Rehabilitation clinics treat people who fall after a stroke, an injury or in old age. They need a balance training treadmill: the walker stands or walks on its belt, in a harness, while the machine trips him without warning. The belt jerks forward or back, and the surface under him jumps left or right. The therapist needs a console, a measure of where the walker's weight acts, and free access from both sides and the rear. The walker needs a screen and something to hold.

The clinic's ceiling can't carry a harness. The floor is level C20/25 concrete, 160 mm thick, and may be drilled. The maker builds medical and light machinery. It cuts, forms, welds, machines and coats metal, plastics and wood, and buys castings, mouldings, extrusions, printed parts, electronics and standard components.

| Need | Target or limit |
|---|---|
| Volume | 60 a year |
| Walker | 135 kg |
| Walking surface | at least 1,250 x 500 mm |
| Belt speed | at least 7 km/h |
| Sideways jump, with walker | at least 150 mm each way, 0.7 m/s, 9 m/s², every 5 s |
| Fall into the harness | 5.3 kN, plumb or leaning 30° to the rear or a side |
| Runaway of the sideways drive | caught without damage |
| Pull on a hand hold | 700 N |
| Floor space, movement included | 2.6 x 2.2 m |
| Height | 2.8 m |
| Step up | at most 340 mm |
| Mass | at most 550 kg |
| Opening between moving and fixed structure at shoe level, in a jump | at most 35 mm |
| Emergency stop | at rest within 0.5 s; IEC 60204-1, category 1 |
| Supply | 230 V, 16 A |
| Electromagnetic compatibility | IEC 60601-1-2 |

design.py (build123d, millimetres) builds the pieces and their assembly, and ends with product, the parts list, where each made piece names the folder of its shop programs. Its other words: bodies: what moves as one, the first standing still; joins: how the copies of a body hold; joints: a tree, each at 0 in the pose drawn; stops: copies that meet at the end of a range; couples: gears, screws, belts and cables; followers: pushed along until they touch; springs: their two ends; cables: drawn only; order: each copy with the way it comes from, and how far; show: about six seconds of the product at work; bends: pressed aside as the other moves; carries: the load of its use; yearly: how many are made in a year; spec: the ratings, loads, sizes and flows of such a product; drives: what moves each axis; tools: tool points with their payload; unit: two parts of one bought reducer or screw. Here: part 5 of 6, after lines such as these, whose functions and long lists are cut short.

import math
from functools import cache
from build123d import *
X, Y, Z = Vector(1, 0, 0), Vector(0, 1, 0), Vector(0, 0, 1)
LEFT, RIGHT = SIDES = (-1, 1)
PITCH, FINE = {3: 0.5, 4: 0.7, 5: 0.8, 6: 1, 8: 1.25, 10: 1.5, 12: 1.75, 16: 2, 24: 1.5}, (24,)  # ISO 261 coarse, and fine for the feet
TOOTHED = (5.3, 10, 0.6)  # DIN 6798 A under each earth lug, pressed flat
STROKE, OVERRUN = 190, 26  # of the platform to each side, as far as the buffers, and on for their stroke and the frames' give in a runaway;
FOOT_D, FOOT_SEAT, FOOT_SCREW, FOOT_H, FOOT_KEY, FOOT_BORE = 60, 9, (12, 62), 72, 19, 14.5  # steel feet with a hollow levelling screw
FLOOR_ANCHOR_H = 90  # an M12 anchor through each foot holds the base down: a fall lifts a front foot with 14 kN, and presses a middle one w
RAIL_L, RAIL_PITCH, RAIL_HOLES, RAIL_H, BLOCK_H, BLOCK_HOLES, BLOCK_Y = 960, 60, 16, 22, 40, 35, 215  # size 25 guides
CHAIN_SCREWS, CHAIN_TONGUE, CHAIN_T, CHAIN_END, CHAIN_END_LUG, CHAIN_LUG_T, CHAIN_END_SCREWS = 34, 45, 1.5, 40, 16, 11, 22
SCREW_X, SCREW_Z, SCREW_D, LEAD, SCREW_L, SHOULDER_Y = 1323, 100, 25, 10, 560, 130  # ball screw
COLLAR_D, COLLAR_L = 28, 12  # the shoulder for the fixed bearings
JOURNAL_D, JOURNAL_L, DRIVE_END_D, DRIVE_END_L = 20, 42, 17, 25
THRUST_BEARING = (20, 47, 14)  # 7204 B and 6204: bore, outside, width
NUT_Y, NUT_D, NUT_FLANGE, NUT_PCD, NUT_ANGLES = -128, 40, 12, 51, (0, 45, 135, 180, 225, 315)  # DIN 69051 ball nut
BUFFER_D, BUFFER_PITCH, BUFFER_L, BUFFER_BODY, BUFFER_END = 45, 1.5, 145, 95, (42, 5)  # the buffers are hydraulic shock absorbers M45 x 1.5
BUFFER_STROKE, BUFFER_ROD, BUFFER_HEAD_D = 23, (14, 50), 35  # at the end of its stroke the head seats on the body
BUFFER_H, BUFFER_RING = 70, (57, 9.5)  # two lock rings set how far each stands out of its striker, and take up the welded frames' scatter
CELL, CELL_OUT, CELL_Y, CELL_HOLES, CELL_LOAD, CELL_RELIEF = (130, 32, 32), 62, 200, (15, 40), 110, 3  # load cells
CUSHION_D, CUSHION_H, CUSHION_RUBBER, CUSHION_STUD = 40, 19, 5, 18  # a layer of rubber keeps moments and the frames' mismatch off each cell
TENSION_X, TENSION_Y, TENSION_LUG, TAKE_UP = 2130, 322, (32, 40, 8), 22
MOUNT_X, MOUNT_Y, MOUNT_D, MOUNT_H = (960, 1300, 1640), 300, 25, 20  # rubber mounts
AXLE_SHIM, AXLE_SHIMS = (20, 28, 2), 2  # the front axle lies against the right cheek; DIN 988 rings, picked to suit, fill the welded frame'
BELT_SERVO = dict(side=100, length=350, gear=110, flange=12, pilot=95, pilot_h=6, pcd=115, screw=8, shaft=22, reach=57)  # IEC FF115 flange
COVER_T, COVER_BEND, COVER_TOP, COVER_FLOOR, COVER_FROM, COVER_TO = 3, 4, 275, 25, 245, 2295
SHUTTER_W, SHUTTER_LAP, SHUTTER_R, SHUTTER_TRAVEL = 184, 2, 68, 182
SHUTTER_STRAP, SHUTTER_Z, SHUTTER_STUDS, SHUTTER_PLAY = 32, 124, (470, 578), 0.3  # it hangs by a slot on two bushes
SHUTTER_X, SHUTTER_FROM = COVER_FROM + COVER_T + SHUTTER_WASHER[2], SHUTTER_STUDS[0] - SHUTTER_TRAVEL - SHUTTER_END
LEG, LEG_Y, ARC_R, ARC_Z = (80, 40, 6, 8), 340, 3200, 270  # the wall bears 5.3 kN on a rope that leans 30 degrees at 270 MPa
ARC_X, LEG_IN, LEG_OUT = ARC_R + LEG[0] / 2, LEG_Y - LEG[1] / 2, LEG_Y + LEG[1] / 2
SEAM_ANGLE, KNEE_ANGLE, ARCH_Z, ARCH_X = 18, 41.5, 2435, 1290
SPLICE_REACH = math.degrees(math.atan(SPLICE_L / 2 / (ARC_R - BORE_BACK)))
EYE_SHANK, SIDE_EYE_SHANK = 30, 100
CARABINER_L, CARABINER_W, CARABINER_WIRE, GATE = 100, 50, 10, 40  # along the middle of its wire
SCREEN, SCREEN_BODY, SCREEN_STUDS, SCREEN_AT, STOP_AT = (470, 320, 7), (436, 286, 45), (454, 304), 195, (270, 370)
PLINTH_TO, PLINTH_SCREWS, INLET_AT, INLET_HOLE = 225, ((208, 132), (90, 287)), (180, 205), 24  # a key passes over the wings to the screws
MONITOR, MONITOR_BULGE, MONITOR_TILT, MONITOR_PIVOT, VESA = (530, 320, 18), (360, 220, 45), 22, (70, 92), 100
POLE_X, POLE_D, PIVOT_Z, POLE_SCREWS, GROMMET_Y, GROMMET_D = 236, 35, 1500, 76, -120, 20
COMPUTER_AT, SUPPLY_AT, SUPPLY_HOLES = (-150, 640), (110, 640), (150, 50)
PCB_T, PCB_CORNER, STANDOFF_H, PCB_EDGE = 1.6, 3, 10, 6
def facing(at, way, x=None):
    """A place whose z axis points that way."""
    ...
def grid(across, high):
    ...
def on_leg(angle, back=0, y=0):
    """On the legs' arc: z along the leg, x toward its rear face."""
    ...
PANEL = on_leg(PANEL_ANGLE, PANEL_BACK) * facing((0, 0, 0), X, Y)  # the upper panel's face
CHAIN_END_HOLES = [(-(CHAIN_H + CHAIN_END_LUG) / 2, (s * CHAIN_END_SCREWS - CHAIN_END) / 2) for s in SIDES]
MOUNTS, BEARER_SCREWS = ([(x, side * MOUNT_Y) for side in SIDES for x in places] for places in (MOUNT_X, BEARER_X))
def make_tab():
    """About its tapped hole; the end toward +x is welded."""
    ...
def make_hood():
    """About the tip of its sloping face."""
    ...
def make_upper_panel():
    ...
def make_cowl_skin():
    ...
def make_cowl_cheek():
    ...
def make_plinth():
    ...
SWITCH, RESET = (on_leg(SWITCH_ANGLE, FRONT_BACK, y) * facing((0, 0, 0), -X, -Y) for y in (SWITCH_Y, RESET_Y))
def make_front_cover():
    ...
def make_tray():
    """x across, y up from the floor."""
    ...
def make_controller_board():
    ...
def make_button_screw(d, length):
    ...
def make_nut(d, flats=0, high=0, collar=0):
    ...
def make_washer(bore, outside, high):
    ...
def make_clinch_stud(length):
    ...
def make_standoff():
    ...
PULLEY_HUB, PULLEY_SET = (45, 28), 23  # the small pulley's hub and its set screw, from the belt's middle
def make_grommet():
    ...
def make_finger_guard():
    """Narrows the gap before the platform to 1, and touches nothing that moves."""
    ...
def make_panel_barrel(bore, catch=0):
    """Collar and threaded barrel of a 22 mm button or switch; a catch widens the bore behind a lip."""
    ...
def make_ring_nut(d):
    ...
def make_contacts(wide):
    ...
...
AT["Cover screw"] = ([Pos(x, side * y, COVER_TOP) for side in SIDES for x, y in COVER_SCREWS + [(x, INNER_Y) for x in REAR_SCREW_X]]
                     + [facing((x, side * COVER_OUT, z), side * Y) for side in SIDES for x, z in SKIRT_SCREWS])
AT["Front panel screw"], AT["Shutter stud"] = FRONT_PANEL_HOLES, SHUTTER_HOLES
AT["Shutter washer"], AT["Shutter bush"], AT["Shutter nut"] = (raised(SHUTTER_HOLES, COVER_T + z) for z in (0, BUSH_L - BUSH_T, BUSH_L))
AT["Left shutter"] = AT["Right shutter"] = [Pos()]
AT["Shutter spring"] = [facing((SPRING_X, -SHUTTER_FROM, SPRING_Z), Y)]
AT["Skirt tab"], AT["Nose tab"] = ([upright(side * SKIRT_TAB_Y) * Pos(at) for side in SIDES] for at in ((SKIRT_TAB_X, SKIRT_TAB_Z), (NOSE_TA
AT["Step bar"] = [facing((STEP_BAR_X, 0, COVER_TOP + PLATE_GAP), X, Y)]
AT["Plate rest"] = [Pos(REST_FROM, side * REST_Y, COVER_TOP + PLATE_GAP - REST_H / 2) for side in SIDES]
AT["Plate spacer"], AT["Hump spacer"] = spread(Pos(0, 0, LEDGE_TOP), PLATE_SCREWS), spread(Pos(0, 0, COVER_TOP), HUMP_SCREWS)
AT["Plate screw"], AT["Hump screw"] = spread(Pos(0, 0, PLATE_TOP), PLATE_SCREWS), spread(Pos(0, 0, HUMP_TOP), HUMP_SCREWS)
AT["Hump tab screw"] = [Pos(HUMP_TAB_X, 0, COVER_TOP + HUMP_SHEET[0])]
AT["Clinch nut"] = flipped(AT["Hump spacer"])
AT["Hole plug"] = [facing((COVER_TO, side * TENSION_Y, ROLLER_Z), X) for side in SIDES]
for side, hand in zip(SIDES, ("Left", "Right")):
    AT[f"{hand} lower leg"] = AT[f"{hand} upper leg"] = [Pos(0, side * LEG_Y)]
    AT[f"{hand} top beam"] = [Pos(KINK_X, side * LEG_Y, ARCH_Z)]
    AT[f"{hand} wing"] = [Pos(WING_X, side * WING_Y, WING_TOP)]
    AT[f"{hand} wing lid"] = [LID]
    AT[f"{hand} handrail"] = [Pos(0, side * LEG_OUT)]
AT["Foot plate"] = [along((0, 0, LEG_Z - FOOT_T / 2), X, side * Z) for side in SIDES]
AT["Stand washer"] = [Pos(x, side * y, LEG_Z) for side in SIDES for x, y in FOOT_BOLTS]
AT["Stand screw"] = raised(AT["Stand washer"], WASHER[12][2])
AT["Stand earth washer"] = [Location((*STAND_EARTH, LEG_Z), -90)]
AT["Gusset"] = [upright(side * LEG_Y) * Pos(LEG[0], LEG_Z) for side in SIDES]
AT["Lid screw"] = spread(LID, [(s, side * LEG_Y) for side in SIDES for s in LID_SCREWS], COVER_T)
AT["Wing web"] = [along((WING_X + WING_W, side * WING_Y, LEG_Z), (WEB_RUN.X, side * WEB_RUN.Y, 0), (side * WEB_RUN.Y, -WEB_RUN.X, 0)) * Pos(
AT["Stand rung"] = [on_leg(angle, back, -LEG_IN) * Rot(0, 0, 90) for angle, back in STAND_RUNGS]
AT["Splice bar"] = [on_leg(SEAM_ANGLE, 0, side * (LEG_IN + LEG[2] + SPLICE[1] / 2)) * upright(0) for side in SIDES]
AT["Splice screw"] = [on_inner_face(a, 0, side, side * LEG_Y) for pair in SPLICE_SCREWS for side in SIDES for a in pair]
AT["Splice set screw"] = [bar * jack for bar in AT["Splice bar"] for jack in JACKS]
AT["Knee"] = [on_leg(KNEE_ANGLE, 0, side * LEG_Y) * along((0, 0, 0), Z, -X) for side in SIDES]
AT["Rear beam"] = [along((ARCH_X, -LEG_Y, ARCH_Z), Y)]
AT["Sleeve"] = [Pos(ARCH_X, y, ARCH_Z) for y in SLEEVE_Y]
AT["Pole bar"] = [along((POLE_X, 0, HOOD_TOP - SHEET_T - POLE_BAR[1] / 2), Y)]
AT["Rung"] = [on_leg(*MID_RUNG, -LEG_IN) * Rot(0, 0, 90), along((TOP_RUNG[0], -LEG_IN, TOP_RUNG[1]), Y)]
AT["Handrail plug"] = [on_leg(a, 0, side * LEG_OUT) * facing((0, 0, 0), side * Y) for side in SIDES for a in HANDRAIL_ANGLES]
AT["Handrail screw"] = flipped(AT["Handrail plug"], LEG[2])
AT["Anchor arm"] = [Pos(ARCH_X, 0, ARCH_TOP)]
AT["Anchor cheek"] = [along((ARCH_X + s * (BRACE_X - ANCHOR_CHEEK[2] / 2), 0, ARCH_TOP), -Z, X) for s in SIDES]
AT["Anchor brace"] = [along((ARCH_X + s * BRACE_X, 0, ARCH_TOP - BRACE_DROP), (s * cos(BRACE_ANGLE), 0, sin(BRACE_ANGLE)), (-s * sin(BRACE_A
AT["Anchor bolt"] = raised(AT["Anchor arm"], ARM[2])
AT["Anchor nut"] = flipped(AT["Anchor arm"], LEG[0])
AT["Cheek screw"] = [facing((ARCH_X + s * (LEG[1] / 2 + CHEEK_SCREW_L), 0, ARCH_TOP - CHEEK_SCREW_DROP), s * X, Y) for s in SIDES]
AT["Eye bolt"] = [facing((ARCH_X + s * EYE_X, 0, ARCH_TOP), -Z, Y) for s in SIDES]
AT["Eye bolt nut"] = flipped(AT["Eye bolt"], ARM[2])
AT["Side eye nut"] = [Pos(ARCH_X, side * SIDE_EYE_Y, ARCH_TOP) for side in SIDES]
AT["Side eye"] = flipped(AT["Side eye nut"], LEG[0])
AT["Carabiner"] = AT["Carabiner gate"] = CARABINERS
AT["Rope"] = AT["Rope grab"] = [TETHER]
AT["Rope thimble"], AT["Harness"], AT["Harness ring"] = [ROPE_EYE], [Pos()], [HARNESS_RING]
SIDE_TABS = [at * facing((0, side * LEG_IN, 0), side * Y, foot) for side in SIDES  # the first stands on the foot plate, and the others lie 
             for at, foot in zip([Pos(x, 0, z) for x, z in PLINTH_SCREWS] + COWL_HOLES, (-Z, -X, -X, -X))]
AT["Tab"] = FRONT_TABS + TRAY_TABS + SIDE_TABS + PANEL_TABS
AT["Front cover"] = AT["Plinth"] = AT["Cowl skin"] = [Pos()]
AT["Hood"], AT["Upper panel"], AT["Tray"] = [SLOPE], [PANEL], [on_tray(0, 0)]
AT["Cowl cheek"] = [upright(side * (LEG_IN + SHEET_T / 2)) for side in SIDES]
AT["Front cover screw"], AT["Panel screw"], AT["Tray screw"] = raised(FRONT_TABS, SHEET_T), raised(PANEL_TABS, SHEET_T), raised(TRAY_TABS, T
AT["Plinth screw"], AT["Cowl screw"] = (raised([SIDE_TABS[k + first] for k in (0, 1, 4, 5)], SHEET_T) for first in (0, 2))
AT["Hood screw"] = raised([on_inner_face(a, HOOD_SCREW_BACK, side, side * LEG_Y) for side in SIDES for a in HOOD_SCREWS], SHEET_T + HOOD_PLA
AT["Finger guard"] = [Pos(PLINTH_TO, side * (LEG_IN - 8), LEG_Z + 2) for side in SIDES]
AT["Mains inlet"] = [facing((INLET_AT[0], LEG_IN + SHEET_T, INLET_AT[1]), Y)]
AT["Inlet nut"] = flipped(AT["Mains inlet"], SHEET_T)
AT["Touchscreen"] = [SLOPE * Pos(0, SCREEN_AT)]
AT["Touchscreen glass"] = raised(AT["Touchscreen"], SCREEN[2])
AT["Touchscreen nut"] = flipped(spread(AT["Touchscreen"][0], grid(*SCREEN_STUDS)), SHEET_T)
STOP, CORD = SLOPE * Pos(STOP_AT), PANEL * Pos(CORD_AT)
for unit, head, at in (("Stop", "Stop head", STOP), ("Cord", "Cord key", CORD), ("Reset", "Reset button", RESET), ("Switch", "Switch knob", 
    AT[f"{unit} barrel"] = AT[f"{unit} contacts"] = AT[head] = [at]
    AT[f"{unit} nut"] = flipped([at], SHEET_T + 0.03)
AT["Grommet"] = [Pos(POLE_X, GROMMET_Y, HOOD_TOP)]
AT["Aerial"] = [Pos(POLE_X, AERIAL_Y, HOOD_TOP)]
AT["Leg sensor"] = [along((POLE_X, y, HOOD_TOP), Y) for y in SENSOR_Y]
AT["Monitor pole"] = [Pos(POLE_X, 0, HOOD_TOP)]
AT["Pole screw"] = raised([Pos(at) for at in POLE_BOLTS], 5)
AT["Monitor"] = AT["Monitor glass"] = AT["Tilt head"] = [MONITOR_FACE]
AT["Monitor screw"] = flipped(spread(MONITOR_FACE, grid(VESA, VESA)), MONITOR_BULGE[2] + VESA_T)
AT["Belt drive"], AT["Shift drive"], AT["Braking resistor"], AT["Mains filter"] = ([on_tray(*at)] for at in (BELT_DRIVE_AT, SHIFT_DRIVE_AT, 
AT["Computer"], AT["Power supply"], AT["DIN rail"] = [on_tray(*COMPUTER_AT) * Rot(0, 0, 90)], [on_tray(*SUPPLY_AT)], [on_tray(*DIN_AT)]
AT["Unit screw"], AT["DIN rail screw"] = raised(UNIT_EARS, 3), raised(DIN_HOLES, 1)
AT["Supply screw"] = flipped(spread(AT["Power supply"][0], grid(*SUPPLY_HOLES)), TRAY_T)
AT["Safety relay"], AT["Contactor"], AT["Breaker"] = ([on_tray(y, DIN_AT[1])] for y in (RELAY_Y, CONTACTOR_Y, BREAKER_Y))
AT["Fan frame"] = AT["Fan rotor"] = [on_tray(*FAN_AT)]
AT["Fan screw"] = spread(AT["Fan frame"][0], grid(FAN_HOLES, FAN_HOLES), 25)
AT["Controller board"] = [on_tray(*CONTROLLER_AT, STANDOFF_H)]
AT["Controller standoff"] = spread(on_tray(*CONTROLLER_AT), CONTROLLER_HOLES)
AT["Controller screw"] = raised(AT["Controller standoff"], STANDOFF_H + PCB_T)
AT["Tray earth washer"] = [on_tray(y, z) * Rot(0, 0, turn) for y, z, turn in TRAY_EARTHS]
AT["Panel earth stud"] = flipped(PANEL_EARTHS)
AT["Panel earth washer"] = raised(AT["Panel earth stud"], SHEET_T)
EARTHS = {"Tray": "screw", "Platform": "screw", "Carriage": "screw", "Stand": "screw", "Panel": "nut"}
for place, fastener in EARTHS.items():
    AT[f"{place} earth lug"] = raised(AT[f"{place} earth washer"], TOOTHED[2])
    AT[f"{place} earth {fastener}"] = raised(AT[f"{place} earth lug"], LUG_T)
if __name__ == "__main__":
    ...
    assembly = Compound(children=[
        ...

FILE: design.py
        *[at * make_ring(D_RING) for at in AT["Harness ring"]],  # Harness ring
        *[at * make_tab() for at in AT["Tab"]],  # Tab

        *[at * make_front_cover() for at in AT["Front cover"]],  # Front cover
        *[at * make_plinth() for at in AT["Plinth"]],  # Plinth
        *[at * make_cowl_skin() for at in AT["Cowl skin"]],  # Cowl skin
        *[at * make_cowl_cheek() for at in AT["Cowl cheek"]],  # Cowl cheek
        *[at * make_hood() for at in AT["Hood"]],  # Hood
        *[at * make_upper_panel() for at in AT["Upper panel"]],  # Upper panel
        *[at * make_tray() for at in AT["Tray"]],  # Tray
        *[at * make_button_screw(5, 8) for at in AT["Front cover screw"]],  # Front cover screw
        *[at * make_button_screw(5, 8) for at in AT["Panel screw"]],  # Panel screw
        *[at * make_button_screw(5, 12) for at in AT["Tray screw"]],  # Tray screw
        *[at * make_button_screw(5, 8) for at in AT["Plinth screw"]],  # Plinth screw
        *[at * make_button_screw(5, 8) for at in AT["Cowl screw"]],  # Cowl screw
        *[at * make_button_screw(4, 8) for at in AT["Hood screw"]],  # Hood screw
        *[at * make_finger_guard() for at in AT["Finger guard"]],  # Finger guard
        *[at * make_mains_inlet() for at in AT["Mains inlet"]],  # Mains inlet
        *[at * make_ring_nut(INLET_HOLE) for at in AT["Inlet nut"]],  # Inlet nut
        *[at * make_touchscreen() for at in AT["Touchscreen"]],  # Touchscreen
        *[at * make_display(SCREEN[0] - 56, SCREEN[1] - 60) for at in AT["Touchscreen glass"]],  # Touchscreen glass
        *[at * make_nut(4) for at in AT["Touchscreen nut"]],  # Touchscreen nut
        *[at * make_panel_barrel(18.2) for at in AT["Stop barrel"]],  # Stop barrel
        *[at * make_contacts(20) for at in AT["Stop contacts"]],  # Stop contacts
        *[at * make_stop_head() for at in AT["Stop head"]],  # Stop head
        *[at * make_ring_nut(22) for at in AT["Stop nut"]],  # Stop nut
        *[at * make_panel_barrel(18.2, 0.7) for at in AT["Cord barrel"]],  # Cord barrel
        *[at * make_contacts(20) for at in AT["Cord contacts"]],  # Cord contacts
        *[at * make_cord_key() for at in AT["Cord key"]],  # Cord key
        *[at * make_ring_nut(22) for at in AT["Cord nut"]],  # Cord nut
        *[at * make_panel_barrel(18.2) for at in AT["Reset barrel"]],  # Reset barrel
        *[at * make_contacts(20) for at in AT["Reset contacts"]],  # Reset contacts
        *[at * make_reset_button() for at in AT["Reset button"]],  # Reset button
        *[at * make_ring_nut(22) for at in AT["Reset nut"]],  # Reset nut
        *[at * make_panel_barrel(18.2) for at in AT["Switch barrel"]],  # Switch barrel
        *[at * make_contacts(43) for at in AT["Switch contacts"]],  # Switch contacts
        *[at * make_switch_knob() for at in AT["Switch knob"]],  # Switch knob
        *[at * make_ring_nut(22) for at in AT["Switch nut"]],  # Switch nut
        *[at * make_grommet() for at in AT["Grommet"]],  # Grommet
        *[at * make_aerial() for at in AT["Aerial"]],  # Aerial
        *[at * make_leg_sensor() for at in AT["Leg sensor"]],  # Leg sensor
        *[at * make_monitor_pole() for at in AT["Monitor pole"]],  # Monitor pole
        *[at * make_button_screw(5, 16) for at in AT["Pole screw"]],  # Pole screw
        *[at * make_monitor() for at in AT["Monitor"]],  # Monitor
        *[at * make_display(MONITOR[0] - 36, MONITOR[1] - 40) for at in AT["Monitor glass"]],  # Monitor glass
        *[at * make_tilt_head() for at in AT["Tilt head"]],  # Tilt head
        *[at * make_button_screw(4, 10) for at in AT["Monitor screw"]],  # Monitor screw
        *[at * make_servo_drive() for at in AT["Belt drive"]],  # Belt drive
        *[at * make_servo_drive() for at in AT["Shift drive"]],  # Shift drive
        *[at * make_braking_resistor() for at in AT["Braking resistor"]],  # Braking resistor
        *[at * make_mains_filter() for at in AT["Mains filter"]],  # Mains filter
        *[at * make_computer() for at in AT["Computer"]],  # Computer
        *[at * make_power_supply() for at in AT["Power supply"]],  # Power supply
        *[at * make_din_rail() for at in AT["DIN rail"]],  # DIN rail
        *[at * make_button_screw(4, 10) for at in AT["Unit screw"]],  # Unit screw
        *[at * make_button_screw(4, 8) for at in AT["DIN rail screw"]],  # DIN rail screw
        *[at * make_button_screw(4, 10) for at in AT["Supply screw"]],  # Supply screw
        *[at * make_din_device(22.5, 80) for at in AT["Safety relay"]],  # Safety relay
        *[at * make_din_device(45, 85) for at in AT["Contactor"]],  # Contactor
        *[at * make_din_device(36, 75) for at in AT["Breaker"]],  # Breaker
        *[at * make_fan_frame() for at in AT["Fan frame"]],  # Fan frame
        *[at * make_fan_rotor() for at in AT["Fan rotor"]],  # Fan rotor
        *[at * make_button_screw(4, 30) for at in AT["Fan screw"]],  # Fan screw
        *[at * make_controller_board() for at in AT["Controller board"]],  # Controller board
        *[at * make_standoff() for at in AT["Controller standoff"]],  # Controller standoff
        *[at * make_button_screw(3, 6) for at in AT["Controller screw"]],  # Controller screw
        *[at * make_washer(*TOOTHED) for at in AT["Tray earth washer"]],  # Tray earth washer
        *[at * make_ring_terminal() for at in AT["Tray earth lug"]],  # Tray earth lug
        *[at * make_button_screw(5, 8) for at in AT["Tray earth screw"]],  # Tray earth screw
        *[at * make_clinch_stud(12) for at in AT["Panel earth stud"]],  # Panel earth stud
        *[at * make_washer(*TOOTHED) for at in AT["Panel earth washer"]],  # Panel earth washer
        *[at * make_ring_terminal() for at in AT["Panel earth lug"]],  # Panel earth lug
        *[at * make_nut(5) for at in AT["Panel earth nut"]],  # Panel earth nut
    ])


# The product

def copies(*names):
    return [f"{name}-{k + 1}" for name in names for k in range(len(AT[name]))]


def made(material, finish, *names):
    return {name: {"folder": name.lower().replace(" ", "_"), "material": material, "finish": finish} for name in names}


def standard(size, *names):
    return {name: {"bought": size, **({"finish": "zinc steel"} if size.startswith(("ISO7380", "ISO10642")) else {})} for name in names}


def bought(what, material, finish, grams, **more):
    return {"bought": what, "material": material, "finish": finish, "grams": grams, **more}


def thread(male, d, start, end, pitch=None):
    return {"male": male, "d": d, "pitch": pitch or PITCH[d], "from": list(start), "to": list(end)}


def outer(d, start, end, pitch=None, points=((0, 0),)):
    return [thread(True, d, (x, y, start), (x, y, end), pitch) for x, y in points]


def inner(d, start, end, pitch=None, points=((0, 0),)):
    return [thread(False, d, (x, y, start), (x, y, end), pitch) for x, y in points]


PALE, GREY, DARK, FRAME_BLACK = "#c9ccd2 paint", "#a5a6a8 paint", "#8d8e8c paint", "#2b2c2e paint"
GUIDE = "profile rail and carriage 25, with wipers and lubricant reservoirs, 960 long, 26.5 kN"
BALL_SCREW = "high-speed ball screw and nut 25 x 10, d n 160000, with wipers and a lubricant reservoir, thread 548 long, 29 kN"
THRUST = "angular contact ball bearing 7204 B, 20 x 47 x 14, sealed, for pairing"
COUPLING = "backlash-free jaw coupling 40 x 66, clamp hubs 17 and 16, 17 N m"
SHIFT_MOTOR = "AC servo motor 230 V 1.8 kW, 5000 rpm, 3.5 N m rated, 11.1 peak, with encoder and 24 V holding brake"
BELT_MOTOR = "AC servo gear motor 230 V 2.5 kW, planetary 4:1, 750 rpm, 30 N m rated, 60 peak, taper roller output for 4 kN radial at 40 from the flange, with encoder"
FOOT = "bolt-through levelling foot, steel, hollow screw M24 x 1.5, bore 14.5, base 60, 40 kN"
BUFFER = "hydraulic shock absorber M45 x 1.5, self-compensating, stroke 23, 370 J a hit, for 260 to 1050 kg, with return spring and built-in end stop"
CUSHION = "elastomer bearing for a shear beam cell, 40 x 19, 500 kg, stud M10 and tapped hole"
SWIVEL = "swivel ring bolt M12 x {}, grade 10, 750 kg in any direction, 30 kN breaking"
MOUNT = "rubber buffer mount 25 x 20 M6, 70 Shore A, stud 18 mm and tapped hole"
CARABINER = "screwgate carabiner 110 x 60, EN 362, 25 kN"
ROPE = "kernmantle rope 11 mm, 1.5 m, two sewn loops, one with a thimble, EN 354, 22 kN"
HARNESS = "full-body harness with dorsal ring, EN 361, 140 kg"
CHAIN = "one-piece drag chain 50 x 24, radius 100, 585 long, for running on its side, with tie comb and end bracket"
TOUCHSCREEN = "panel-mount touchscreen 19 inch, USB-C, 25 W"
SCREEN_22 = "monitor 22 inch, VESA 100, 24 V 20 W"
STAND = "monitor stand with friction tilt hinge, VESA 100, 8 kg"
FAN = "axial fan 80 x 80 x 25, 24 V 2.4 W, 64 m3/h"
INLET = "locking mains inlet 250 V 20 A, three-pole, for a 24 mm hole"  # its cord, with an angled plug, and the isolating transformer are left out
TERMINAL = bought("crimp ring terminal M5, 1.5-2.5 mm2", "copper, tinned", "tin", 0.9)


def panel_unit(unit, what, colour, head, head_colour):
    return {f"{unit} barrel": bought(what, "pa6", colour, 14, threads=outer(22, -13, -0.5, 1.5)), head: bought(what, "pa6", head_colour, 10),
            f"{unit} nut": bought(what, "pa6", "grey plastic", 4, threads=inner(22, 0, 6, 1.5)), f"{unit} contacts": bought(what, "pa6", "grey plastic", 30)}


PIECES = {
    **made("structural steel S355", FRAME_BLACK, "Front tube", "Spar", "Corner tube", "Side tube", "Sill", "Leg pad", "Foot lug", "Front lug", "Channel", "Bearer"),
    **made("mild steel S235", FRAME_BLACK, "Rail beam", "Rail pad", "Bed tube", "Bed plate", "Trough", "Buffer pad",
           "Tie", "Front cheek", "Rear cheek", "Motor shelf", "Tension lug", "Axle lug", "Motor bracket", "Jack ear"),
    **made("mild steel S235", "zinc steel", "Limit bracket", "Axle clamp"),
    **made("mild steel S235", "ground steel", "Nut shim"),
    **made("structural steel S355", "zinc steel", "Roller tube"),
    **made("alloy steel 42CrMo4", "zinc steel", "Splice bar"),  # 290 MPa in a fall
    **made("steel C45", "zinc steel", "Front axle", "Rear axle"),
    **made("aluminium 6061-T6", "aluminium", "Drive housing", "Tail housing", "Nut bracket", "Bearing cap", "Roller hub", "Drive hub", "Cross beam", "Saddle", "Striker",
           "Hanger", "Inner stringer", "Middle stringer", "Outer stringer", "Stringer cap", "Plate ledge", "Rear tie", "Nut pad", "Chain arm", "Tray"),
    **made("MDF", "MDF", "Deck board"),
    **made("phenolic laminate", "black plastic", "Deck facing"),
    **made("aluminium 5052-H32", "aluminium", "Dust roof", "Strip packer"),
    **made("aluminium 5052-H32", "black paint", "Edge strip"),
    **made("aluminium 5052-H32", GREY, "Left cover", "Right cover", "Front panel", "Left shutter", "Right shutter"),
    **made("stainless steel 304", "stainless steel", "Shutter spring"),
    **made("aluminium 5052-H32", PALE, "Rear panel", "Skirt tab", "Front cover", "Hood", "Plinth", "Left wing lid", "Right wing lid"),
    "Nose tab": made("aluminium 5052-H32", GREY, "Skirt tab")["Skirt tab"],
    **made("structural steel S355", PALE, "Left lower leg", "Right lower leg", "Left upper leg", "Right upper leg", "Knee", "Left top beam", "Right top beam", "Rear beam",
           "Foot plate", "Gusset", "Rung", "Stand rung", "Anchor arm", "Front plate", "Step bar", "Plate rest"),
    **made("mild steel S235", PALE, "Left wing", "Right wing", "Wing web", "Tab", "Sleeve", "Pole bar", "Anchor cheek", "Anchor brace", "Hump"),
    **made("stainless steel 304", "polished stainless steel", "Left handrail", "Right handrail", "Handrail plug"),
    **made("aluminium 5052-H32", DARK, "Upper panel", "Cowl skin", "Cowl cheek"),
    **made("galvanised steel DX51D", "zinc steel", "Belt guard"),
    **made("FR4", "green", "Controller board", "Amplifier board"),
    **standard("ISO4762 M5x20", "Cap screw"),
    **standard("ISO4762 M6x18", "Block screw"),
    **standard("ISO4762 M6x20", "Rail screw", "Shift motor screw", "Deck screw"),
    **standard("ISO4762 M6x25", "Nut screw"),
    **standard("ISO4762 M6x35", "Pulley screw"),
    **standard("ISO4762 M6x45", "Axle screw", "Bearer screw"),
    **standard("ISO4762 M8x20", "Belt motor screw"),
    **standard("ISO4762 M8x45", "Cell screw"),
    **standard("ISO4762 M8x80", "Housing screw", "Bracket screw"),
    **standard("ISO4762 M10x16", "Post screw"),
    **standard("ISO4762 M10x25", "Splice screw", "Handrail screw"),
    **standard("ISO4762 M12x30", "Stand screw"),
    **standard("ISO4762 M12x110", "Anchor bolt"),
    **standard("ISO7380 M3x6", "Amplifier screw", "Controller screw"),
    **standard("ISO7380 M3x8", "Chain screw"),
    **standard("ISO7380 M4x8", "DIN rail screw", "Limit screw", "Clip screw", "Beam clip screw", "Roof screw", "Hood screw"),
    **standard("ISO7380 M4x10", "Monitor screw", "Unit screw", "Supply screw"),
    **standard("ISO7380 M4x12", "Hump tab screw"),
    **standard("ISO7380 M4x30", "Fan screw"),
    **standard("ISO7380 M5x8", "Guard screw", "Front panel screw", "Front cover screw", "Panel screw", "Plinth screw", "Cowl screw",
               "Tray earth screw", "Platform earth screw", "Carriage earth screw", "Stand earth screw"),
    **standard("ISO7380 M5x12", "Tray screw"),
    **standard("ISO7380 M5x16", "Pole screw", "Chain arm screw"),
    **standard("ISO10642 M4x8", "Cover screw", "Lid screw"),
    **standard("ISO10642 M4x35", "Plate screw", "Hump screw"),
    **standard("ISO4017 M8x12", "Cheek screw"),
    **standard("ISO4017 M8x20", "Motor bolt"),
    **standard("ISO4017 M10x35", "Jack bolt"),
    **standard("ISO4017 M10x80", "Tension bolt"),
    **standard("ISO4026 M5x6", "Pulley set screw"),
    **standard("ISO4026 M8x16", "Overload screw"),
    **standard("ISO4026 M16x40", "Splice set screw"),
    **standard("WOOD 3x20", "Strip screw"),
    **standard("ISO4032 M3", "Chain nut"),
    **standard("ISO4032 M4", "Touchscreen nut"),
    **standard("ISO4032 M5", "Panel earth nut"),
    **standard("ISO4032 M12", "Floor nut"),
    **standard("ISO4035 M24x1.5", "Foot nut"),
    **standard("ISO7040 M5", "Shutter nut"),
    **standard("ISO7040 M6", "Mount nut"),
    **standard("ISO7040 M10", "Tension nut"),
    **standard("ISO7040 M12", "Anchor nut", "Eye bolt nut", "Side eye nut"),
    **standard("ISO7089 M6", "Deck washer"),
    **standard("ISO7089 M8", "Motor washer"),
    **standard("ISO7089 M12", "Stand washer", "Floor washer"),
    **standard("ISO2338 6x16", "Dowel"),
    **standard("STUD M5x12", "Panel earth stud"),
    **standard("STUD M5x16", "Shutter stud"),
    **standard("BEARING 6204", "Tail bearing inner", "Tail bearing outer"),
    **standard("BEARING 6205", "Roller bearing inner", "Roller bearing outer"),
    "Tail circlip": bought("shaft circlip DIN 471 20 x 1.2, groove 19 x 1.3", "spring steel", "blackened spring steel", 1.3, flexible=True),
    "Roller circlip": bought("shaft circlip DIN 471 25 x 1.2, groove 23.9 x 1.3", "spring steel", "blackened spring steel", 1.8, flexible=True),
    "Key": bought("parallel key DIN 6885 A 6 x 6 x 40", "steel", "bright steel", 11),
    "Axle shim": bought("shim ring 20 x 28 x 2, steel, DIN 988", "steel", "bright steel", 4.7),
    "Clinch nut": bought("flush clinch nut M4 for 3 mm sheet, hole 7.4", "stainless steel", "stainless steel", 0.7, threads=inner(4, 0, COVER_T)),
    "Floor anchor": bought("bonded floor anchor M12 x 200, 8.8, set 110 deep in C20/25 concrete, 30 kN", "zinc steel", "zinc steel", 150, threads=outer(12, 0, FLOOR_ANCHOR_H)),
    "Shutter bush": bought("flanged plain bush 5 x 7 x 5, flange 11, plastic", "filled pa6 with solid lubricant", "dark grey plastic", 0.22),
    "Shutter washer": bought("nylon washer 7.4 x 14 x 0.8", "pa66", "white plastic", 0.1),
    "Shutter pad": bought("self-adhesive rubber pad 60 x 36 x 3", "rubber", "black rubber", 8),
    "Limit nut": bought("hex lock nut M12x1, 15 across flats, 2.5 high", "brass", "nickel", 1.7, threads=inner(12, 0, 2.5, 1)),
    "Bearing nut": bought("precision lock nut M20x1, 32 x 13, self-locking", "steel", "blackened steel", 45, threads=inner(20, 0, 13, 1)),
    **dict.fromkeys(("Plate spacer", "Hump spacer"), bought("round spacer M4 x 22, bore 4.3, outside 8, nylon", "pa6", "white plastic", 0.9)),
    **dict.fromkeys(("Amplifier standoff", "Controller standoff"), bought("brass board standoff M3, 10 high with a 6 mm stud, hexagon 5.5", "brass", "brass", 2.2,
                                                                          threads=outer(3, 0, -6) + inner(3, STANDOFF_H, STANDOFF_H - 6))),
    "Eye bolt": bought(SWIVEL.format(EYE_SHANK), "alloy steel", "zinc steel", 170, threads=outer(12, -EYE_SHANK, 0)),
    "Side eye": bought(SWIVEL.format(SIDE_EYE_SHANK), "alloy steel", "zinc steel", 230, threads=outer(12, -SIDE_EYE_SHANK, 0)),
    "Foot stud": bought(FOOT, "zinc steel", "zinc steel", 145, threads=outer(24, *FOOT_SCREW)),
    "Foot base": bought(FOOT, "zinc steel", "zinc steel", 155),
    "Tube plug": bought("tube end plug for tube 60 x 60 x 5", "polyethylene", "black plastic", 20),
    "Hole plug": bought("hole plug 25 mm, flat head 30, panel 0.8 to 3.2", "pa66", "black plastic", 2),
    "Grommet": bought("snap-in cable grommet for a 20 mm hole, bore 17, panel to 2.4, nylon", "pa66", "black plastic", 1),
    **dict.fromkeys(("Cable clip", "Beam clip"), bought("nylon P-clip 20 mm, 12 wide, hole 5.3, black", "pa6", "black plastic", 1.9)),

    "Finger guard": bought("self-adhesive EPDM sponge strip 19 x 10, 190 long", "foam", "black rubber", 6),
    "Rail": bought(GUIDE, "bearing steel", "ground steel", 3080),
    "Guide block": bought(GUIDE, "bearing steel", "ground steel", 510, threads=inner(6, BLOCK_H, BLOCK_H - 8, points=grid(BLOCK_HOLES, BLOCK_HOLES))),
    "Ball screw": bought(BALL_SCREW, "bearing steel", "bright steel", 2220, threads=outer(SCREW_D, COLLAR_L, SCREW_L, LEAD) + outer(JOURNAL_D, -JOURNAL_L, 1 - 2 * THRUST_BEARING[2], 1)),
    "Ball nut": bought(BALL_SCREW, "bearing steel", "grey steel", 572, threads=inner(SCREW_D, -NUT_FLANGE, 73, LEAD)),
    "Thrust bearing inner": bought(THRUST, "bearing steel", "bright steel", 40),
    "Thrust bearing outer": bought(THRUST, "bearing steel", "bright steel", 70),
    "Screw hub": bought(COUPLING, "aluminium", "aluminium", 75),
    "Motor hub": bought(COUPLING, "aluminium", "aluminium", 75),
    "Coupling spider": bought(COUPLING, "TPU", "red plastic", 8),
    "Shift motor": bought(SHIFT_MOTOR, "aluminium", "black paint", 5670),
    "Shift rotor": bought(SHIFT_MOTOR, "steel", "bright steel", 130),
    "Belt motor": bought(BELT_MOTOR, "aluminium", "black paint", 11200),
    "Belt rotor": bought(BELT_MOTOR, "steel", "bright steel", 290),
    "Buffer": bought(BUFFER, "steel", "blackened steel", 930, threads=outer(BUFFER_D, -BUFFER_END[1], BUFFER_END[1] - BUFFER_BODY, BUFFER_PITCH)),
    "Buffer rod": bought(BUFFER, "hardened steel", "bright steel", 210),
    "Buffer ring": bought("slotted lock ring M45 x 1.5, 57 x 9.5, for a shock absorber", "steel", "blackened steel", 67, threads=inner(BUFFER_D, 0, BUFFER_RING[1], BUFFER_PITCH)),
    "Cushion plate": bought(CUSHION, "zinc steel", "zinc steel", 30, threads=outer(10, 0, -CUSHION_STUD)),
    "Cushion rubber": bought(CUSHION, "rubber, 70 shore a", "black rubber", 7, flexible=True),
    "Cushion top": bought(CUSHION, "zinc steel", "zinc steel", 107, threads=inner(10, CUSHION_H, 2 + CUSHION_RUBBER)),
    "Mount plate": bought(MOUNT, "zinc steel", "zinc steel", 11, threads=outer(6, 0, -18)),
    "Mount rubber": bought(MOUNT, "rubber, 70 shore a", "black rubber", 9, flexible=True),
    "Mount top": bought(MOUNT, "zinc steel", "zinc steel", 8, threads=inner(6, MOUNT_H, MOUNT_H - 6)),
    "Limit switch": bought("inductive proximity switch M12, 4 mm on all metals, 24 V, PNP, NC", "brass", "nickel", 30, threads=outer(12, -27, 19, 1)),
    "Drag chain": bought(CHAIN, "pa66", "black plastic", 110, flexible=True),
    "Chain end": bought(CHAIN, "pa66", "black plastic", 28, threads=inner(5, 0, -CHAIN_LUG_T, points=CHAIN_END_HOLES)),
    "Load cell": bought("shear beam load cell 250 kg, 2 mV/V, 350 ohm", "alloy steel", "nickel", 900, threads=inner(10, CELL[2], CELL[2] - 22, points=[(CELL_LOAD, 0)])),
    "Motor pulley": bought("timing pulley round-tooth 8M, 30 teeth, 30 mm belt, bore 22, keyway", "steel", "blackened steel", 1150,
                           threads=[thread(False, 5, (0, BELT_SERVO["shaft"] / 2, -PULLEY_SET), (0, PULLEY_HUB[0] / 2, -PULLEY_SET))]),
    "Roller pulley": bought("timing pulley round-tooth 8M, 45 teeth, 30 mm belt, bore 64, bolt-on, hard anodised", "aluminium 6061", "aluminium", 535),
    "Drive belt": bought("high-torque timing belt with carbon cords, round-tooth 8 mm, 30 wide, endless, 600 long, 75 teeth, 3.6 kN", "rubber", "black rubber", 86, flexible=True),
    "Running belt": bought("treadmill running belt, two-ply, endless, 580 x 3400 x 2, with two K6 guides inside", "rubber", "#2e2e30 rubber", 4700, flexible=True),  # PVC on polyester
    "Carabiner": bought(CARABINER, "steel", "zinc steel", 160),
    "Carabiner gate": bought(CARABINER, "aluminium", "#a01828 paint", 18),
    "Rope": bought(ROPE, "polyamide rope", "#38161c fabric", 170, flexible=True),
    "Rope thimble": bought(ROPE, "stainless steel", "stainless steel", 11),
    "Rope grab": bought("self-locking rope grab for 11 mm rope, EN 353-2", "aluminium", "dark grey paint", 180),
    "Harness": bought(HARNESS, "fabric", "#26302f fabric", 1200, flexible=True),
    "Harness ring": bought(HARNESS, "steel", "zinc steel", 60),
    "Touchscreen": bought(TOUCHSCREEN, "abs", "black plastic", 2900, threads=outer(4, 0, -10, points=grid(*SCREEN_STUDS))),
    "Touchscreen glass": bought(TOUCHSCREEN, "glass", "#3d4c63 plastic", 600),
    "Monitor": bought(SCREEN_22, "abs", "black plastic", 2400, threads=inner(4, -MONITOR_BULGE[2], 8 - MONITOR_BULGE[2], points=grid(VESA, VESA))),
    "Monitor glass": bought(SCREEN_22, "glass", "#4a5560 plastic", 400),
    "Monitor pole": bought(STAND, "aluminium", "black paint", 380),
    "Tilt head": bought(STAND, "steel", "black paint", 420),
    **panel_unit("Stop", "emergency stop mushroom button 40 mm with yellow collar, latching, 2 NC, for a 22 mm hole", "yellow plastic", "Stop head", "red plastic"),
    **panel_unit("Cord", "lanyard stop switch 24 V, 2 contacts that open when the key is drawn, by 20 N from any side, for a 22 mm hole, with 1.4 m cord and clip",
                 "yellow plastic", "Cord key", "red plastic"),
    **panel_unit("Reset", "reset push button, blue, 1 NO, for a 22 mm hole", "black plastic", "Reset button", "blue plastic"),
    **panel_unit("Switch", "rotary main switch 250 V 20 A, 0-1, 2-pole, for a 22 mm hole", "grey plastic", "Switch knob", "black plastic"),
    "Mains inlet": bought(INLET, "pa66", "black plastic", 20, threads=outer(INLET_HOLE, -14, -0.5, 1.5)),
    "Inlet nut": bought(INLET, "pa66", "black plastic", 4, threads=inner(INLET_HOLE, 0, 6, 1.5)),
    "Belt drive": bought("servo drive 230 V 2.5 kW, 13 A rated, 30 A peak, CAN, safe torque off, quick-stop input, dynamic brake", "aluminium", "dark grey plastic", 2300),
    "Shift drive": bought("servo drive 230 V 1.8 kW, 9 A rated, 30 A peak, CAN, safe torque off, quick-stop input, brake output, end switch inputs", "aluminium", "dark grey plastic", 2300),
    "Braking resistor": bought("braking resistor 30 ohm 200 W, aluminium case, with thermal cut-out", "aluminium", "aluminium", 420),
    "Mains filter": bought("medical mains filter 250 V 16 A, low leakage", "steel", "tin", 600),
    "Breaker": bought("circuit breaker 2-pole C16, 230 V, for DIN rail", "pa66", "white plastic", 230),
    "Contactor": bought("safety contactor 25 A, coil 24 V, for DIN rail", "pa66", "grey plastic", 480),
    "Safety relay": bought("two-channel safety relay 24 V with instant and 0.6 s off-delayed contacts, for DIN rail", "pa66", "yellow plastic", 190),
    "DIN rail": bought("DIN rail 35 x 7.5, 230 long", "steel", "zinc steel", 80),
    "Computer": bought("fanless box computer 24 V 40 W", "aluminium", "black paint", 1300),
    "Power supply": bought("enclosed power supply 24 V 200 W, 8.8 A, 215 x 115 x 30", "aluminium", "aluminium", 660, threads=inner(4, 0, 5, points=grid(*SUPPLY_HOLES))),
    "Fan frame": bought(FAN, "pbt, glass-filled", "black plastic", 44),
    "Fan rotor": bought(FAN, "pbt, glass-filled", "dark grey plastic", 30),
    "Aerial": bought("self-adhesive puck aerial 868 MHz with 2 m lead and U.FL plug", "abs", "black plastic", 30),
    "Leg sensor": bought("wireless inertial sensor 868 MHz, rechargeable, on a leg strap", "abs", "black plastic", 35),
    **{f"{place} earth lug": TERMINAL for place in EARTHS},
    **{f"{place} earth washer": bought("toothed lock washer DIN 6798 A M5, 5.3 x 10 x 0.6", "spring steel", "zinc steel", 0.25) for place in EARTHS},
}

ROLLER_PARTS = {"front roller": ["Roller tube-1", "Drive hub-1", "Roller hub-1", "Roller bearing outer-1", "Roller bearing outer-2", *copies("Roller pulley", "Pulley screw")],
                "rear roller": ["Roller tube-2", "Roller hub-2", "Roller hub-3", "Roller bearing outer-3", "Roller bearing outer-4"]}
BODIES = {
    "frame": ["Front tube-1"],
    "platform": copies(
        "Cross beam", "Saddle", "Guide block", "Block screw", "Striker", "Buffer", "Buffer ring", "Hanger", "Inner stringer", "Middle stringer", "Outer stringer", "Stringer cap", "Plate ledge", "Rear tie",
        "Chain arm", "Chain end", "Chain arm screw", "Beam clip", "Beam clip screw", "Carriage earth washer", "Carriage earth lug", "Carriage earth screw", "Step bar", "Plate rest", "Dust roof", "Roof screw",
        "Nut pad", "Nut shim", "Nut bracket", "Ball nut", "Nut screw", "Bracket screw", "Load cell", "Cell screw", "Cushion plate", "Cushion rubber", "Cushion top", "Post screw", "Overload screw",
        "Amplifier board", "Amplifier standoff", "Amplifier screw", "Channel", "Tie", "Front cheek", "Rear cheek", "Motor shelf", "Tension lug", "Tension bolt", "Tension nut",
        "Mount plate", "Mount rubber", "Mount top", "Mount nut", "Deck board", "Deck facing", "Deck washer", "Deck screw", "Bearer", "Bearer screw", "Strip packer", "Edge strip", "Strip screw", "Running belt", "Drive belt",
        "Front axle", "Rear axle", "Roller circlip", "Roller bearing inner", "Axle shim", "Axle lug", "Axle clamp", "Axle screw", "Motor bracket", "Jack ear", "Jack bolt", "Belt motor", "Belt motor screw", "Motor washer",
        "Motor bolt", "Belt guard", "Guard screw", "Platform earth washer", "Platform earth lug", "Platform earth screw", "Left cover", "Right cover", "Rear panel", "Skirt tab", "Front panel",
        "Front plate", "Hump", "Cover screw", "Front panel screw", "Plate spacer", "Hump spacer", "Plate screw", "Hump screw", "Hump tab screw", "Clinch nut", "Hole plug",
        "Nose tab", "Shutter stud", "Shutter washer", "Shutter bush", "Shutter nut", "Shutter spring"),
    "left shutter": ["Left shutter-1"],
    "right shutter": ["Right shutter-1"],
    "left buffer": ["Buffer rod-1"],
    "right buffer": ["Buffer rod-2"],
    "screw": copies("Ball screw", "Thrust bearing inner", "Bearing nut", "Tail bearing inner", "Tail circlip", "Screw hub", "Coupling spider", "Motor hub", "Shift rotor"),
    **ROLLER_PARTS,
    "belt rotor": copies("Belt rotor", "Key", "Motor pulley", "Pulley set screw"),
    "monitor": copies("Monitor", "Monitor glass", "Tilt head", "Monitor screw"),
    "stop head": ["Stop head-1"],
    "reset button": ["Reset button-1"],
    "switch knob": ["Switch knob-1"],
    "fan rotor": ["Fan rotor-1"],
}


def pairs(kind, *groups):
    """Joins between the copies of two lists, in turn; the shorter list repeats."""
    joins = []
    for first, second in groups:
        a, b = (copies(each) if isinstance(each, str) else each for each in (first, second))
        joins += [[a[k % len(a)], b[k % len(b)], kind] for k in range(max(len(a), len(b)))]
    return joins


def handed(name):
    return [f"Left {name}-1", f"Right {name}-1"]


def tab_root(at):
    if at in SIDE_TABS[::4]:
        return copies("Foot plate")[at.position.Y > 0]
    return handed("upper leg" if at.position.Z > on_leg(SEAM_ANGLE).position.Z else "lower leg")[at.position.Y > 0]


def twice(names):
    return [name for name in names for _ in range(2)]


JOINS = [
    *pairs("weld",  # MAG on steel, TIG on aluminium, stainless and sheet
           ("Spar", "Front tube"), ("Spar", "Sill"), ("Corner tube", "Spar"), ("Corner tube", "Side tube"), ("Leg pad", "Spar"), ("Leg pad", "Sill"), ("Leg pad", "Front tube"),
           (twice(copies("Rail beam")), "Side tube"), ("Bed tube", "Side tube"), ("Trough", "Side tube"), ("Rail pad", "Rail beam"), ("Bed plate", "Bed tube"),
           ("Front lug", "Spar"), ("Foot lug", "Side tube"), ("Buffer pad", "Side tube"),
           ("Saddle", twice(["Cross beam-1", "Cross beam-3"])), ("Hanger", twice(copies("Cross beam"))), ("Striker", ["Cross beam-2"]), ("Nut pad", ["Cross beam-2"]),
           ("Chain arm", ["Cross beam-1"]), *[(twice(copies("Cross beam")), f"{place} stringer") for place in ("Inner", "Middle", "Outer")],
           ("Stringer cap", copies("Outer stringer", "Middle stringer")), ("Plate ledge", "Middle stringer"), ("Rear tie", "Inner stringer"),
           ("Step bar", "Front plate"), ("Plate rest", "Front plate"), ("Plate rest", "Step bar"), ("Skirt tab", "Rear panel"), ("Nose tab", "Front panel"), ("Jack ear", "Motor bracket"),
           (twice(copies("Tie")), "Channel"), ("Front cheek", "Channel"), ("Rear cheek", "Channel"), ("Front cheek", "Motor shelf"), ("Axle lug", "Front cheek"),
           ("Tension lug", [*copies("Rear cheek"), "Front cheek-2"]),
           ("Foot plate", handed("lower leg")), (twice(copies("Stand rung")), handed("lower leg")), (handed("wing"), handed("lower leg")),
           ("Wing web", "Foot plate"), ("Wing web", handed("wing")), ("Gusset", "Foot plate"), ("Gusset", handed("lower leg")), ("Tab", [tab_root(at) for at in AT["Tab"]]),
           ("Knee", handed("upper leg")), ("Knee", handed("top beam")), ("Rear beam", handed("top beam")), (["Rung-1"], handed("upper leg")), (["Rung-2"], handed("top beam")),
           ("Sleeve", "Rear beam"), ("Pole bar", handed("upper leg")),
           ("Anchor cheek", "Anchor arm"), ("Anchor brace", "Anchor arm"), ("Anchor brace", "Anchor cheek"), ("Handrail plug", twice(handed("handrail"))),
           ("Cowl cheek", "Cowl skin")),
    *pairs("press", ("Drive hub", ["Roller tube-1"]), ("Roller hub", ["Roller tube-1", "Roller tube-2", "Roller tube-2"]),
           ("Roller bearing outer", copies("Drive hub", "Roller hub")),
           ("Thrust bearing inner", "Ball screw"), ("Tail bearing inner", "Ball screw"), ("Dowel", "Bed plate"), ("Tube plug", "Side tube"),
           ("Clinch nut", handed("cover")), ("Shutter stud", "Front panel"), ("Panel earth stud", copies("Plinth", "Front cover", "Cowl skin"))),
    *pairs("clamp", ("Screw hub", "Ball screw"), ("Motor hub", "Shift rotor"), ("Rope grab", "Rope")),
    *pairs("snap", ("Hole plug", "Rear panel"), ("Grommet", "Hood"), ("Cord key", "Cord barrel"), (copies("Safety relay", "Contactor", "Breaker"), "DIN rail")),
    *pairs("glue", ("Finger guard", "Plinth"), ("Touchscreen glass", "Touchscreen"), ("Deck facing", "Deck board"), ("Aerial", "Hood"), ("Shutter pad", "Spar")),
    *pairs("rests", ("Leg sensor", "Hood")),
    *pairs("linked", (["Carabiner-1"], ["Eye bolt-2", "Rope thimble-1"]), (["Carabiner-2"], ["Rope grab-1", "Harness ring-1"])),
]


def xyz(vector):
    return [round(v, 4) + 0.0 for v in Vector(vector)]


def joint(name, kind, on, moves, at, **more):
    """About, or along, the z axis of the place."""
    return {"name": name, "type": kind, "on": on, "moves": moves, "at": xyz(at.position), "axis": xyz(Plane(at).z_dir), **more}


SHUTTERS = ("left shutter", "right shutter")

JOINTS = [
    joint("shift", "slide", "frame", "platform", on_screw(NUT_Y), range=[-STROKE, STROKE]),
    joint("screw", "hinge", "frame", "screw", on_screw(SHOULDER_Y)),
    joint("belt", "hinge", "platform", "front roller", FRONT_ROLLER),
    joint("rear roller", "hinge", "platform", "rear roller", REAR_ROLLER),
    joint("belt rotor", "hinge", "platform", "belt rotor", AT["Belt motor"][0]),
    *[joint(shutter, "slide", "platform", shutter, facing((SHUTTER_X, side * SHUTTER_STUDS[1], SHUTTER_Z), side * Y), range=[0, SHUTTER_TRAVEL])
      for side, shutter in zip(SIDES, SHUTTERS)],
    *[joint(buffer, "slide", "platform", buffer, at, range=[-BUFFER_STROKE, 0], holds_by=[f"Buffer-{k}", f"Buffer rod-{k}"])
      for k, (buffer, at) in enumerate(zip(("left buffer", "right buffer"), AT["Buffer"]), 1)],
    joint("monitor tilt", "hinge", "frame", "monitor", facing((POLE_X, 0, PIVOT_Z), Y), range=[0, MONITOR_TILT], holds_by=["Monitor pole-1", "Tilt head-1"]),
    joint("stop", "slide", "frame", "stop head", STOP, range=[-5, 0], holds_by=["Stop barrel-1", "Stop head-1"]),
    joint("reset", "slide", "frame", "reset button", RESET, range=[-4, 0], holds_by=["Reset barrel-1", "Reset button-1"]),
    joint("main switch", "hinge", "frame", "switch knob", SWITCH, range=[0, 90], holds_by=["Switch barrel-1", "Switch knob-1"]),
    joint("fan", "hinge", "frame", "fan rotor", AT["Fan frame"][0]),
]


def put(what, way=Z, travel=100, **more):
    """One step: all copies of a piece, or a list of copies."""
    return {"put": copies(what) if isinstance(what, str) else what, "from": xyz(way), "travel": travel, **more}


def axial(*names, travel=30, sense=1, only=None):
    """Steps for copies that come along their own z axes; those that come the same way go together, and so do the parts of a unit."""
    ways = {}
    for k, at in enumerate(AT[names[0]]):
        if only is None or k + 1 in only:
            ways.setdefault(tuple(xyz(Plane(at).z_dir * sense)), []).extend(f"{name}-{k + 1}" for name in names)
    return [put(members, way, travel) for way, members in ways.items()]


def by_way(what, *moves):
    """One step of several straight moves, from the place outward."""
    return {"put": copies(what) if isinstance(what, str) else what, "path": [xyz(move) for move in moves]}


def sideways(names, travel=60):
    """A left and a right copy, each from outside."""
    return [put([name], side * Y, travel) for name, side in zip(copies(names) if isinstance(names, str) else names, SIDES)]


def group(name, first, *steps, way=Z, travel=300, **more):
    """Built aside, starting with the first copies, and then put in."""
    return [{"group": name, "steps": [{"put": first}, *steps]}, put([f"@{name}"], way, travel, **more)]


def panel_steps(unit, head):
    return [*axial(f"{unit} barrel", head, travel=40), *axial(f"{unit} nut"), *axial(f"{unit} contacts", sense=-1)]


def earth_steps(place, **which):
    return [step for part in ("washer", "lug", EARTHS[place]) for step in axial(f"{place} earth {part}", travel=15, **which)]


def stud_steps(k):
    return [*axial("Panel earth stud", travel=15, sense=-1, only=[k]), *earth_steps("Panel", only=[k])]


def roller_steps(hubs, shaft, ends):
    return [*hubs, put(shaft, Y, 700), *axial("Roller bearing inner", "Roller bearing outer", travel=70, only=ends), *axial("Roller circlip", travel=60, only=ends)]


def out_of_leg(angle):
    return {"turn": {"at": [ARC_X, 0, ARC_Z], "axis": [0, 1, 0], "angle": angle}}


def hooked(k, eye):
    at, straight = Plane(CARABINERS[k - 1]), CARABINER_L - CARABINER_W
    upper, lower = ({"at": xyz(at.origin - at.z_dir * (CARABINER_W / 2 + down)), "axis": xyz(at.y_dir), "angle": 90} for down in (0, straight))
    return [{**by_way([f"Carabiner-{k}"], at.x_dir * straight / 2, at.z_dir * -70), "turn": upper},
            {**by_way(eye, at.z_dir * straight / 2, at.x_dir * -70), "turn": lower}, put([f"Carabiner gate-{k}"], -at.x_dir, 30)]


UNDER_BLOCKS = [k + 1 for k, at in enumerate(AT["Rail screw"]) if abs(abs(at.position.Y) - BLOCK_Y) < 55]
ARCH_TABS = [k + 1 for k, at in enumerate(AT["Tab"]) if "upper" in tab_root(at)]
INSIDE_TABS = [k + 1 for k, at in enumerate(AT["Tab"]) if at in SIDE_TABS]
UP_LEG = Plane(on_leg(SEAM_ANGLE + SPLICE_REACH)).z_dir
ORDER = [
    *group("base", ["Front tube-1"], put("Spar"), put("Corner tube"), put("Side tube"), put("Sill"), put("Rail beam"), put("Bed tube"), put("Trough"), put("Rail pad"), put("Bed plate"),
           put(copies("Front lug", "Foot lug")), *axial("Buffer pad"), put("Leg pad"), *axial("Foot stud", "Foot base", travel=80, sense=-1), put("Foot nut", Z, 50),
           *axial("Tube plug"), *axial("Shutter pad", travel=10)),
    put("Floor anchor"), put("Floor washer", Z, 30), put("Floor nut", Z, 30),
    *[put([f"Rail-{k}", f"Guide block-{2 * k - 1}", f"Guide block-{2 * k}"]) for k in (1, 2)],
    *axial("Rail screw", only=set(range(1, len(AT["Rail screw"]) + 1)) - set(UNDER_BLOCKS), travel=40),
    put([f"Rail screw-{k}" for k in UNDER_BLOCKS], Z, 40, aside={name: [0, 130, 0] for name in copies("Guide block")}),
    put("Dowel", Z, 20),
    *group("shift drive", ["Ball screw-1", "Ball nut-1"], put("Nut bracket", -Y, 330), *axial("Nut screw", travel=35), put("Bearing cap", Y, 90),
           *axial("Thrust bearing inner", "Thrust bearing outer", travel=80, only=[1]), *axial("Thrust bearing inner", "Thrust bearing outer", travel=80, only=[2]),
           put("Drive housing", Y, 80), *axial("Cap screw"), put("Bearing nut", Y, 110), put(copies("Screw hub", "Coupling spider", "Motor hub"), Y, 100),
           put(copies("Shift motor", "Shift rotor"), Y, 60), *axial("Shift motor screw"), *axial("Tail bearing inner", "Tail bearing outer"), *axial("Tail circlip"),
           put("Tail housing", -Y, 40), travel=150),
    *axial("Housing screw", travel=110), *[put([name], -side * Y, 30) for name, side in zip(copies("Limit bracket"), SIDES)],
    *axial("Limit screw", travel=15), put("Limit switch", -X, 40), *axial("Limit nut", travel=35), put("Cable clip", Z, 30), *axial("Clip screw"),
    put(copies("Drag chain", "Chain end")), *axial("Chain screw", travel=15), *axial("Chain nut", travel=15),
    *group("stand", handed("lower leg"), put("Foot plate", -Z, 30), put("Stand rung", X), put("Gusset", X, 40), *sideways(handed("wing")), put("Wing web", X, 40),
           *axial("Tab", only=set(range(1, len(AT["Tab"]) + 1)) - set(ARCH_TABS + INSIDE_TABS), travel=20), *axial("Tab", only=INSIDE_TABS, travel=20, sense=-1)),
    *[by_way([f"{name}-{k + 1}" for k, at in enumerate(AT[name]) if (abs(at.position.Y) < LEG_IN) == between], Z * lift, X * run)
      for name in ("Stand washer", "Stand screw") for between, lift, run in ((True, 120, -250), (False, 250, 100))],
    *[by_way(name, Z * 100, X * 300) for name in ("Stand earth washer", "Stand earth lug", "Stand earth screw")],
    *[step for k, hand in enumerate(("left", "right"), 1) for step in group(
        f"{hand} splice", [f"Splice bar-{k}"], *axial("Splice set screw", sense=-1, travel=45, only=(2 * k - 1, 2 * k)), way=UP_LEG, travel=50, **out_of_leg(SPLICE_REACH + 0.2))],
    *axial("Splice screw", only=range(1, 5)),
    *group("arch", handed("upper leg"), put("Knee", Plane(on_leg(KNEE_ANGLE)).z_dir), put(handed("top beam"), X), put("Rear beam", X), put(["Rung-1"], X), put(["Rung-2"], -Z),
           put("Sleeve"), put("Pole bar", X), *axial("Tab", only=ARCH_TABS, travel=20), way=UP_LEG, travel=50, **out_of_leg(SPLICE_REACH + 0.2)),
    *axial("Splice screw", only=range(5, 9)),
    *group("left handrail", ["Left handrail-1"], *axial("Handrail plug", sense=-1, only=(1, 2)), way=-Y, travel=50),
    *group("right handrail", ["Right handrail-1"], *axial("Handrail plug", sense=-1, only=(3, 4)), way=Y, travel=50),
    *axial("Handrail screw", travel=70, only=(1, 3)), *axial("Handrail screw", travel=70, only=(2, 4)),
    *group("anchor", ["Anchor arm-1"], put("Anchor cheek", -Z), put(["Anchor brace-1"], -X), put(["Anchor brace-2"], X), travel=100),
    *axial("Anchor bolt", travel=120), *axial("Anchor nut"), *axial("Cheek screw", travel=15), *axial("Eye bolt", only=[1]), *group("rope eye", ["Eye bolt-2"], *hooked(1, "Rope thimble"), way=-Z, travel=40), *axial("Eye bolt nut"),
    *axial("Side eye", travel=110), *axial("Side eye nut"),
    *group("electrics", ["Tray-1"], put("Power supply", X, 30), *axial("Supply screw"), put("DIN rail", X, 30), *axial("DIN rail screw"),
           put(copies("Belt drive", "Shift drive", "Braking resistor", "Mains filter", "Computer"), X, 30), *axial("Unit screw", travel=15),
           put(copies("Safety relay", "Contactor", "Breaker"), X, 30), *axial("Fan frame", "Fan rotor"), *axial("Fan screw", travel=35), *axial("Controller standoff"),
           put("Controller board", X, 20), *axial("Controller screw"), *earth_steps("Tray"),
           way=X, travel=200),
    *axial("Tray screw", travel=15),
    *group("plinth", ["Plinth-1"], *axial("Mains inlet", travel=40), *axial("Inlet nut", travel=40), *stud_steps(1), put("Finger guard", X, 20), way=X, travel=150),
    *axial("Plinth screw", travel=15),
    *group("console", ["Hood-1"], *axial("Touchscreen", "Touchscreen glass", travel=60), *axial("Touchscreen nut", travel=15), *panel_steps("Stop", "Stop head"), way=-X),
    *axial("Hood screw", travel=15), put("Grommet", Z, 15), put(copies("Monitor pole", "Tilt head"), Z, 30), *axial("Pole screw", travel=20),
    *axial("Monitor", "Monitor glass"), *axial("Monitor screw", travel=12), put(copies("Aerial", "Leg sensor"), Z, 10),
    *group("front cover", ["Front cover-1"], *panel_steps("Switch", "Switch knob"), *panel_steps("Reset", "Reset button"), *stud_steps(2), way=-X, travel=120),
    *axial("Front cover screw", travel=15),
    *group("front panel", ["Front panel-1"], put("Nose tab", X, 30), *axial("Shutter stud", travel=20, sense=-1), *axial("Shutter washer", travel=20), put(handed("shutter"), X),
           *axial("Shutter bush", travel=20), *axial("Shutter nut", travel=20), put("Shutter spring", X, 30))[:1],
    *group("carriage", copies("Cross beam"), put("Saddle", -Z, 30), put("Striker", -Z, 30), put("Nut pad", X, 30), put("Chain arm", X, 30), *axial("Hanger"),
           put(copies("Inner stringer", "Middle stringer", "Outer stringer")), *axial("Stringer cap"), put("Plate ledge", Z, 30), put("Rear tie"), *axial("Overload screw"),
           *axial("Buffer", "Buffer rod", travel=80), *axial("Buffer ring", travel=75, only=(1, 2)), *axial("Buffer ring", only=(3, 4)),
           *axial("Beam clip"), *axial("Beam clip screw"), *earth_steps("Carriage"), put(["@front panel"], -X), *axial("Front panel screw", travel=12), travel=200),
    *axial("Block screw", travel=65), put("Nut shim", Z, 250), *axial("Bracket screw", travel=100), put("Dust roof", Z, 150), *axial("Roof screw"), *axial("Chain arm screw", travel=20),
    put("Load cell", Z, 200), *axial("Cell screw", travel=50), *axial("Cushion plate", "Cushion rubber", "Cushion top"),
    *axial("Amplifier standoff"), put("Amplifier board", -Y, 20), *axial("Amplifier screw"),
    *group("belt frame", copies("Channel"), put("Tie", -Z, 30), *sideways("Front cheek"), *sideways("Rear cheek"), put("Motor shelf", -Z, 30), put("Tension lug", Z, 60), *sideways("Axle lug"),
           *axial("Mount plate", "Mount rubber", "Mount top"), *[by_way([nut], -16 * Z, math.copysign(60, -y) * Y, 100 * Z) for nut, (_, y) in zip(copies("Mount nut"), MOUNTS)], travel=200),
    *axial("Post screw", travel=120),
    *group("front roller", ["Roller tube-1"], *roller_steps([*axial("Drive hub"), *axial("Roller hub", only=[1])], "Front axle", (1, 2)), *axial("Roller pulley", travel=50),
           *axial("Pulley screw", travel=50), *[step for k in range(AXLE_SHIMS) for step in axial("Axle shim", only=[k + 1])], travel=120),
    put("Axle clamp", Z, 60), *axial("Axle screw", travel=70),
    *group("rear roller", ["Roller tube-2"], *roller_steps(axial("Roller hub", only=(2, 3)), "Rear axle", (3, 4)))[:1],
    {"put": ["@rear roller"], "path": [[-TAKE_UP, 0, 0], [0, 0, 120]]},
    put("Tension nut", Z, 60), *axial("Tension bolt", travel=90),
    *group("belt motor", ["Motor bracket-1"], put("Jack ear", Y, 30), put(copies("Belt motor", "Belt rotor"), -Y, 70), *axial("Belt motor screw"), put("Key", Plane(SMALL_PULLEY).x_dir, 15),
           *axial("Motor pulley", travel=50), *axial("Pulley set screw", travel=12), travel=180),
    put("Motor washer", Z, 200), put("Motor bolt", Z, 200), *earth_steps("Platform"),
    {"put": ["Drive belt-1"], "in_place": "threaded"},  # the endless belts are slipped over the rollers before these drop into their slots
    by_way("Jack bolt", X * -38, Z * 150), put("Belt guard", Z, 200), *axial("Guard screw", travel=15),
    put("Bearer", Z, 60), *group("deck", ["Deck board-1"], put("Deck facing", Z, 20), travel=100), put("Deck washer", Z, 20), *axial("Deck screw", travel=40), *axial("Bearer screw", travel=60),
    {"put": ["Running belt-1"], "in_place": "threaded"}, put("Strip packer", Z, 20), put("Edge strip", Z, 20), *axial("Strip screw"),
    *group("rear panel", ["Rear panel-1"], *sideways("Skirt tab"), *axial("Hole plug"), way=X, travel=200),
    put("Plate spacer", Z, 25), *group("front plate", ["Front plate-1"], put("Step bar", -Z, 30), put("Plate rest", -Z, 30), travel=60), *axial("Plate screw", travel=40),
    *group("upper panel", ["Upper panel-1"], *panel_steps("Cord", "Cord key"), way=Plane(PANEL).z_dir, travel=100), *axial("Panel screw", travel=15),
    *group("cowl", ["Cowl skin-1"], *sideways("Cowl cheek"), *stud_steps(3), way=X, travel=500), *axial("Cowl screw", travel=15),
    *[step for k, (side, hand) in enumerate(zip(SIDES, ("Left", "Right")), 1) for step in group(  # last, so that the feet under them stay in reach
        f"{hand.lower()} cover", [f"{hand} cover-1"], *axial("Clinch nut", only=[k], travel=10), way=side * Y, travel=480)],
    *axial("Cover screw", travel=15), put("Hump spacer", Z, 25), put("Hump", Z, 40), *axial("Hump screw", travel=40), *axial("Hump tab screw"),
    *[by_way([lid], 50 * (Z + side * Y), 300 * side * Y) for side, lid in zip(SIDES, handed("wing lid"))], *axial("Lid screw", travel=15),
    {"put": ["Rope-1"], "in_place": "threaded"}, *group("rope grab", ["Rope grab-1"], *hooked(2, "Harness ring"))[:1], {"put": ["@rope grab"], "along": "Rope-1"},
    {"put": ["Harness-1"], "in_place": "threaded"},  # rope and harness come sewn to their thimble and ring, and the grab opens to take the rope
]


BEND_DIAMETERS, SOCKET_H = 4, 7
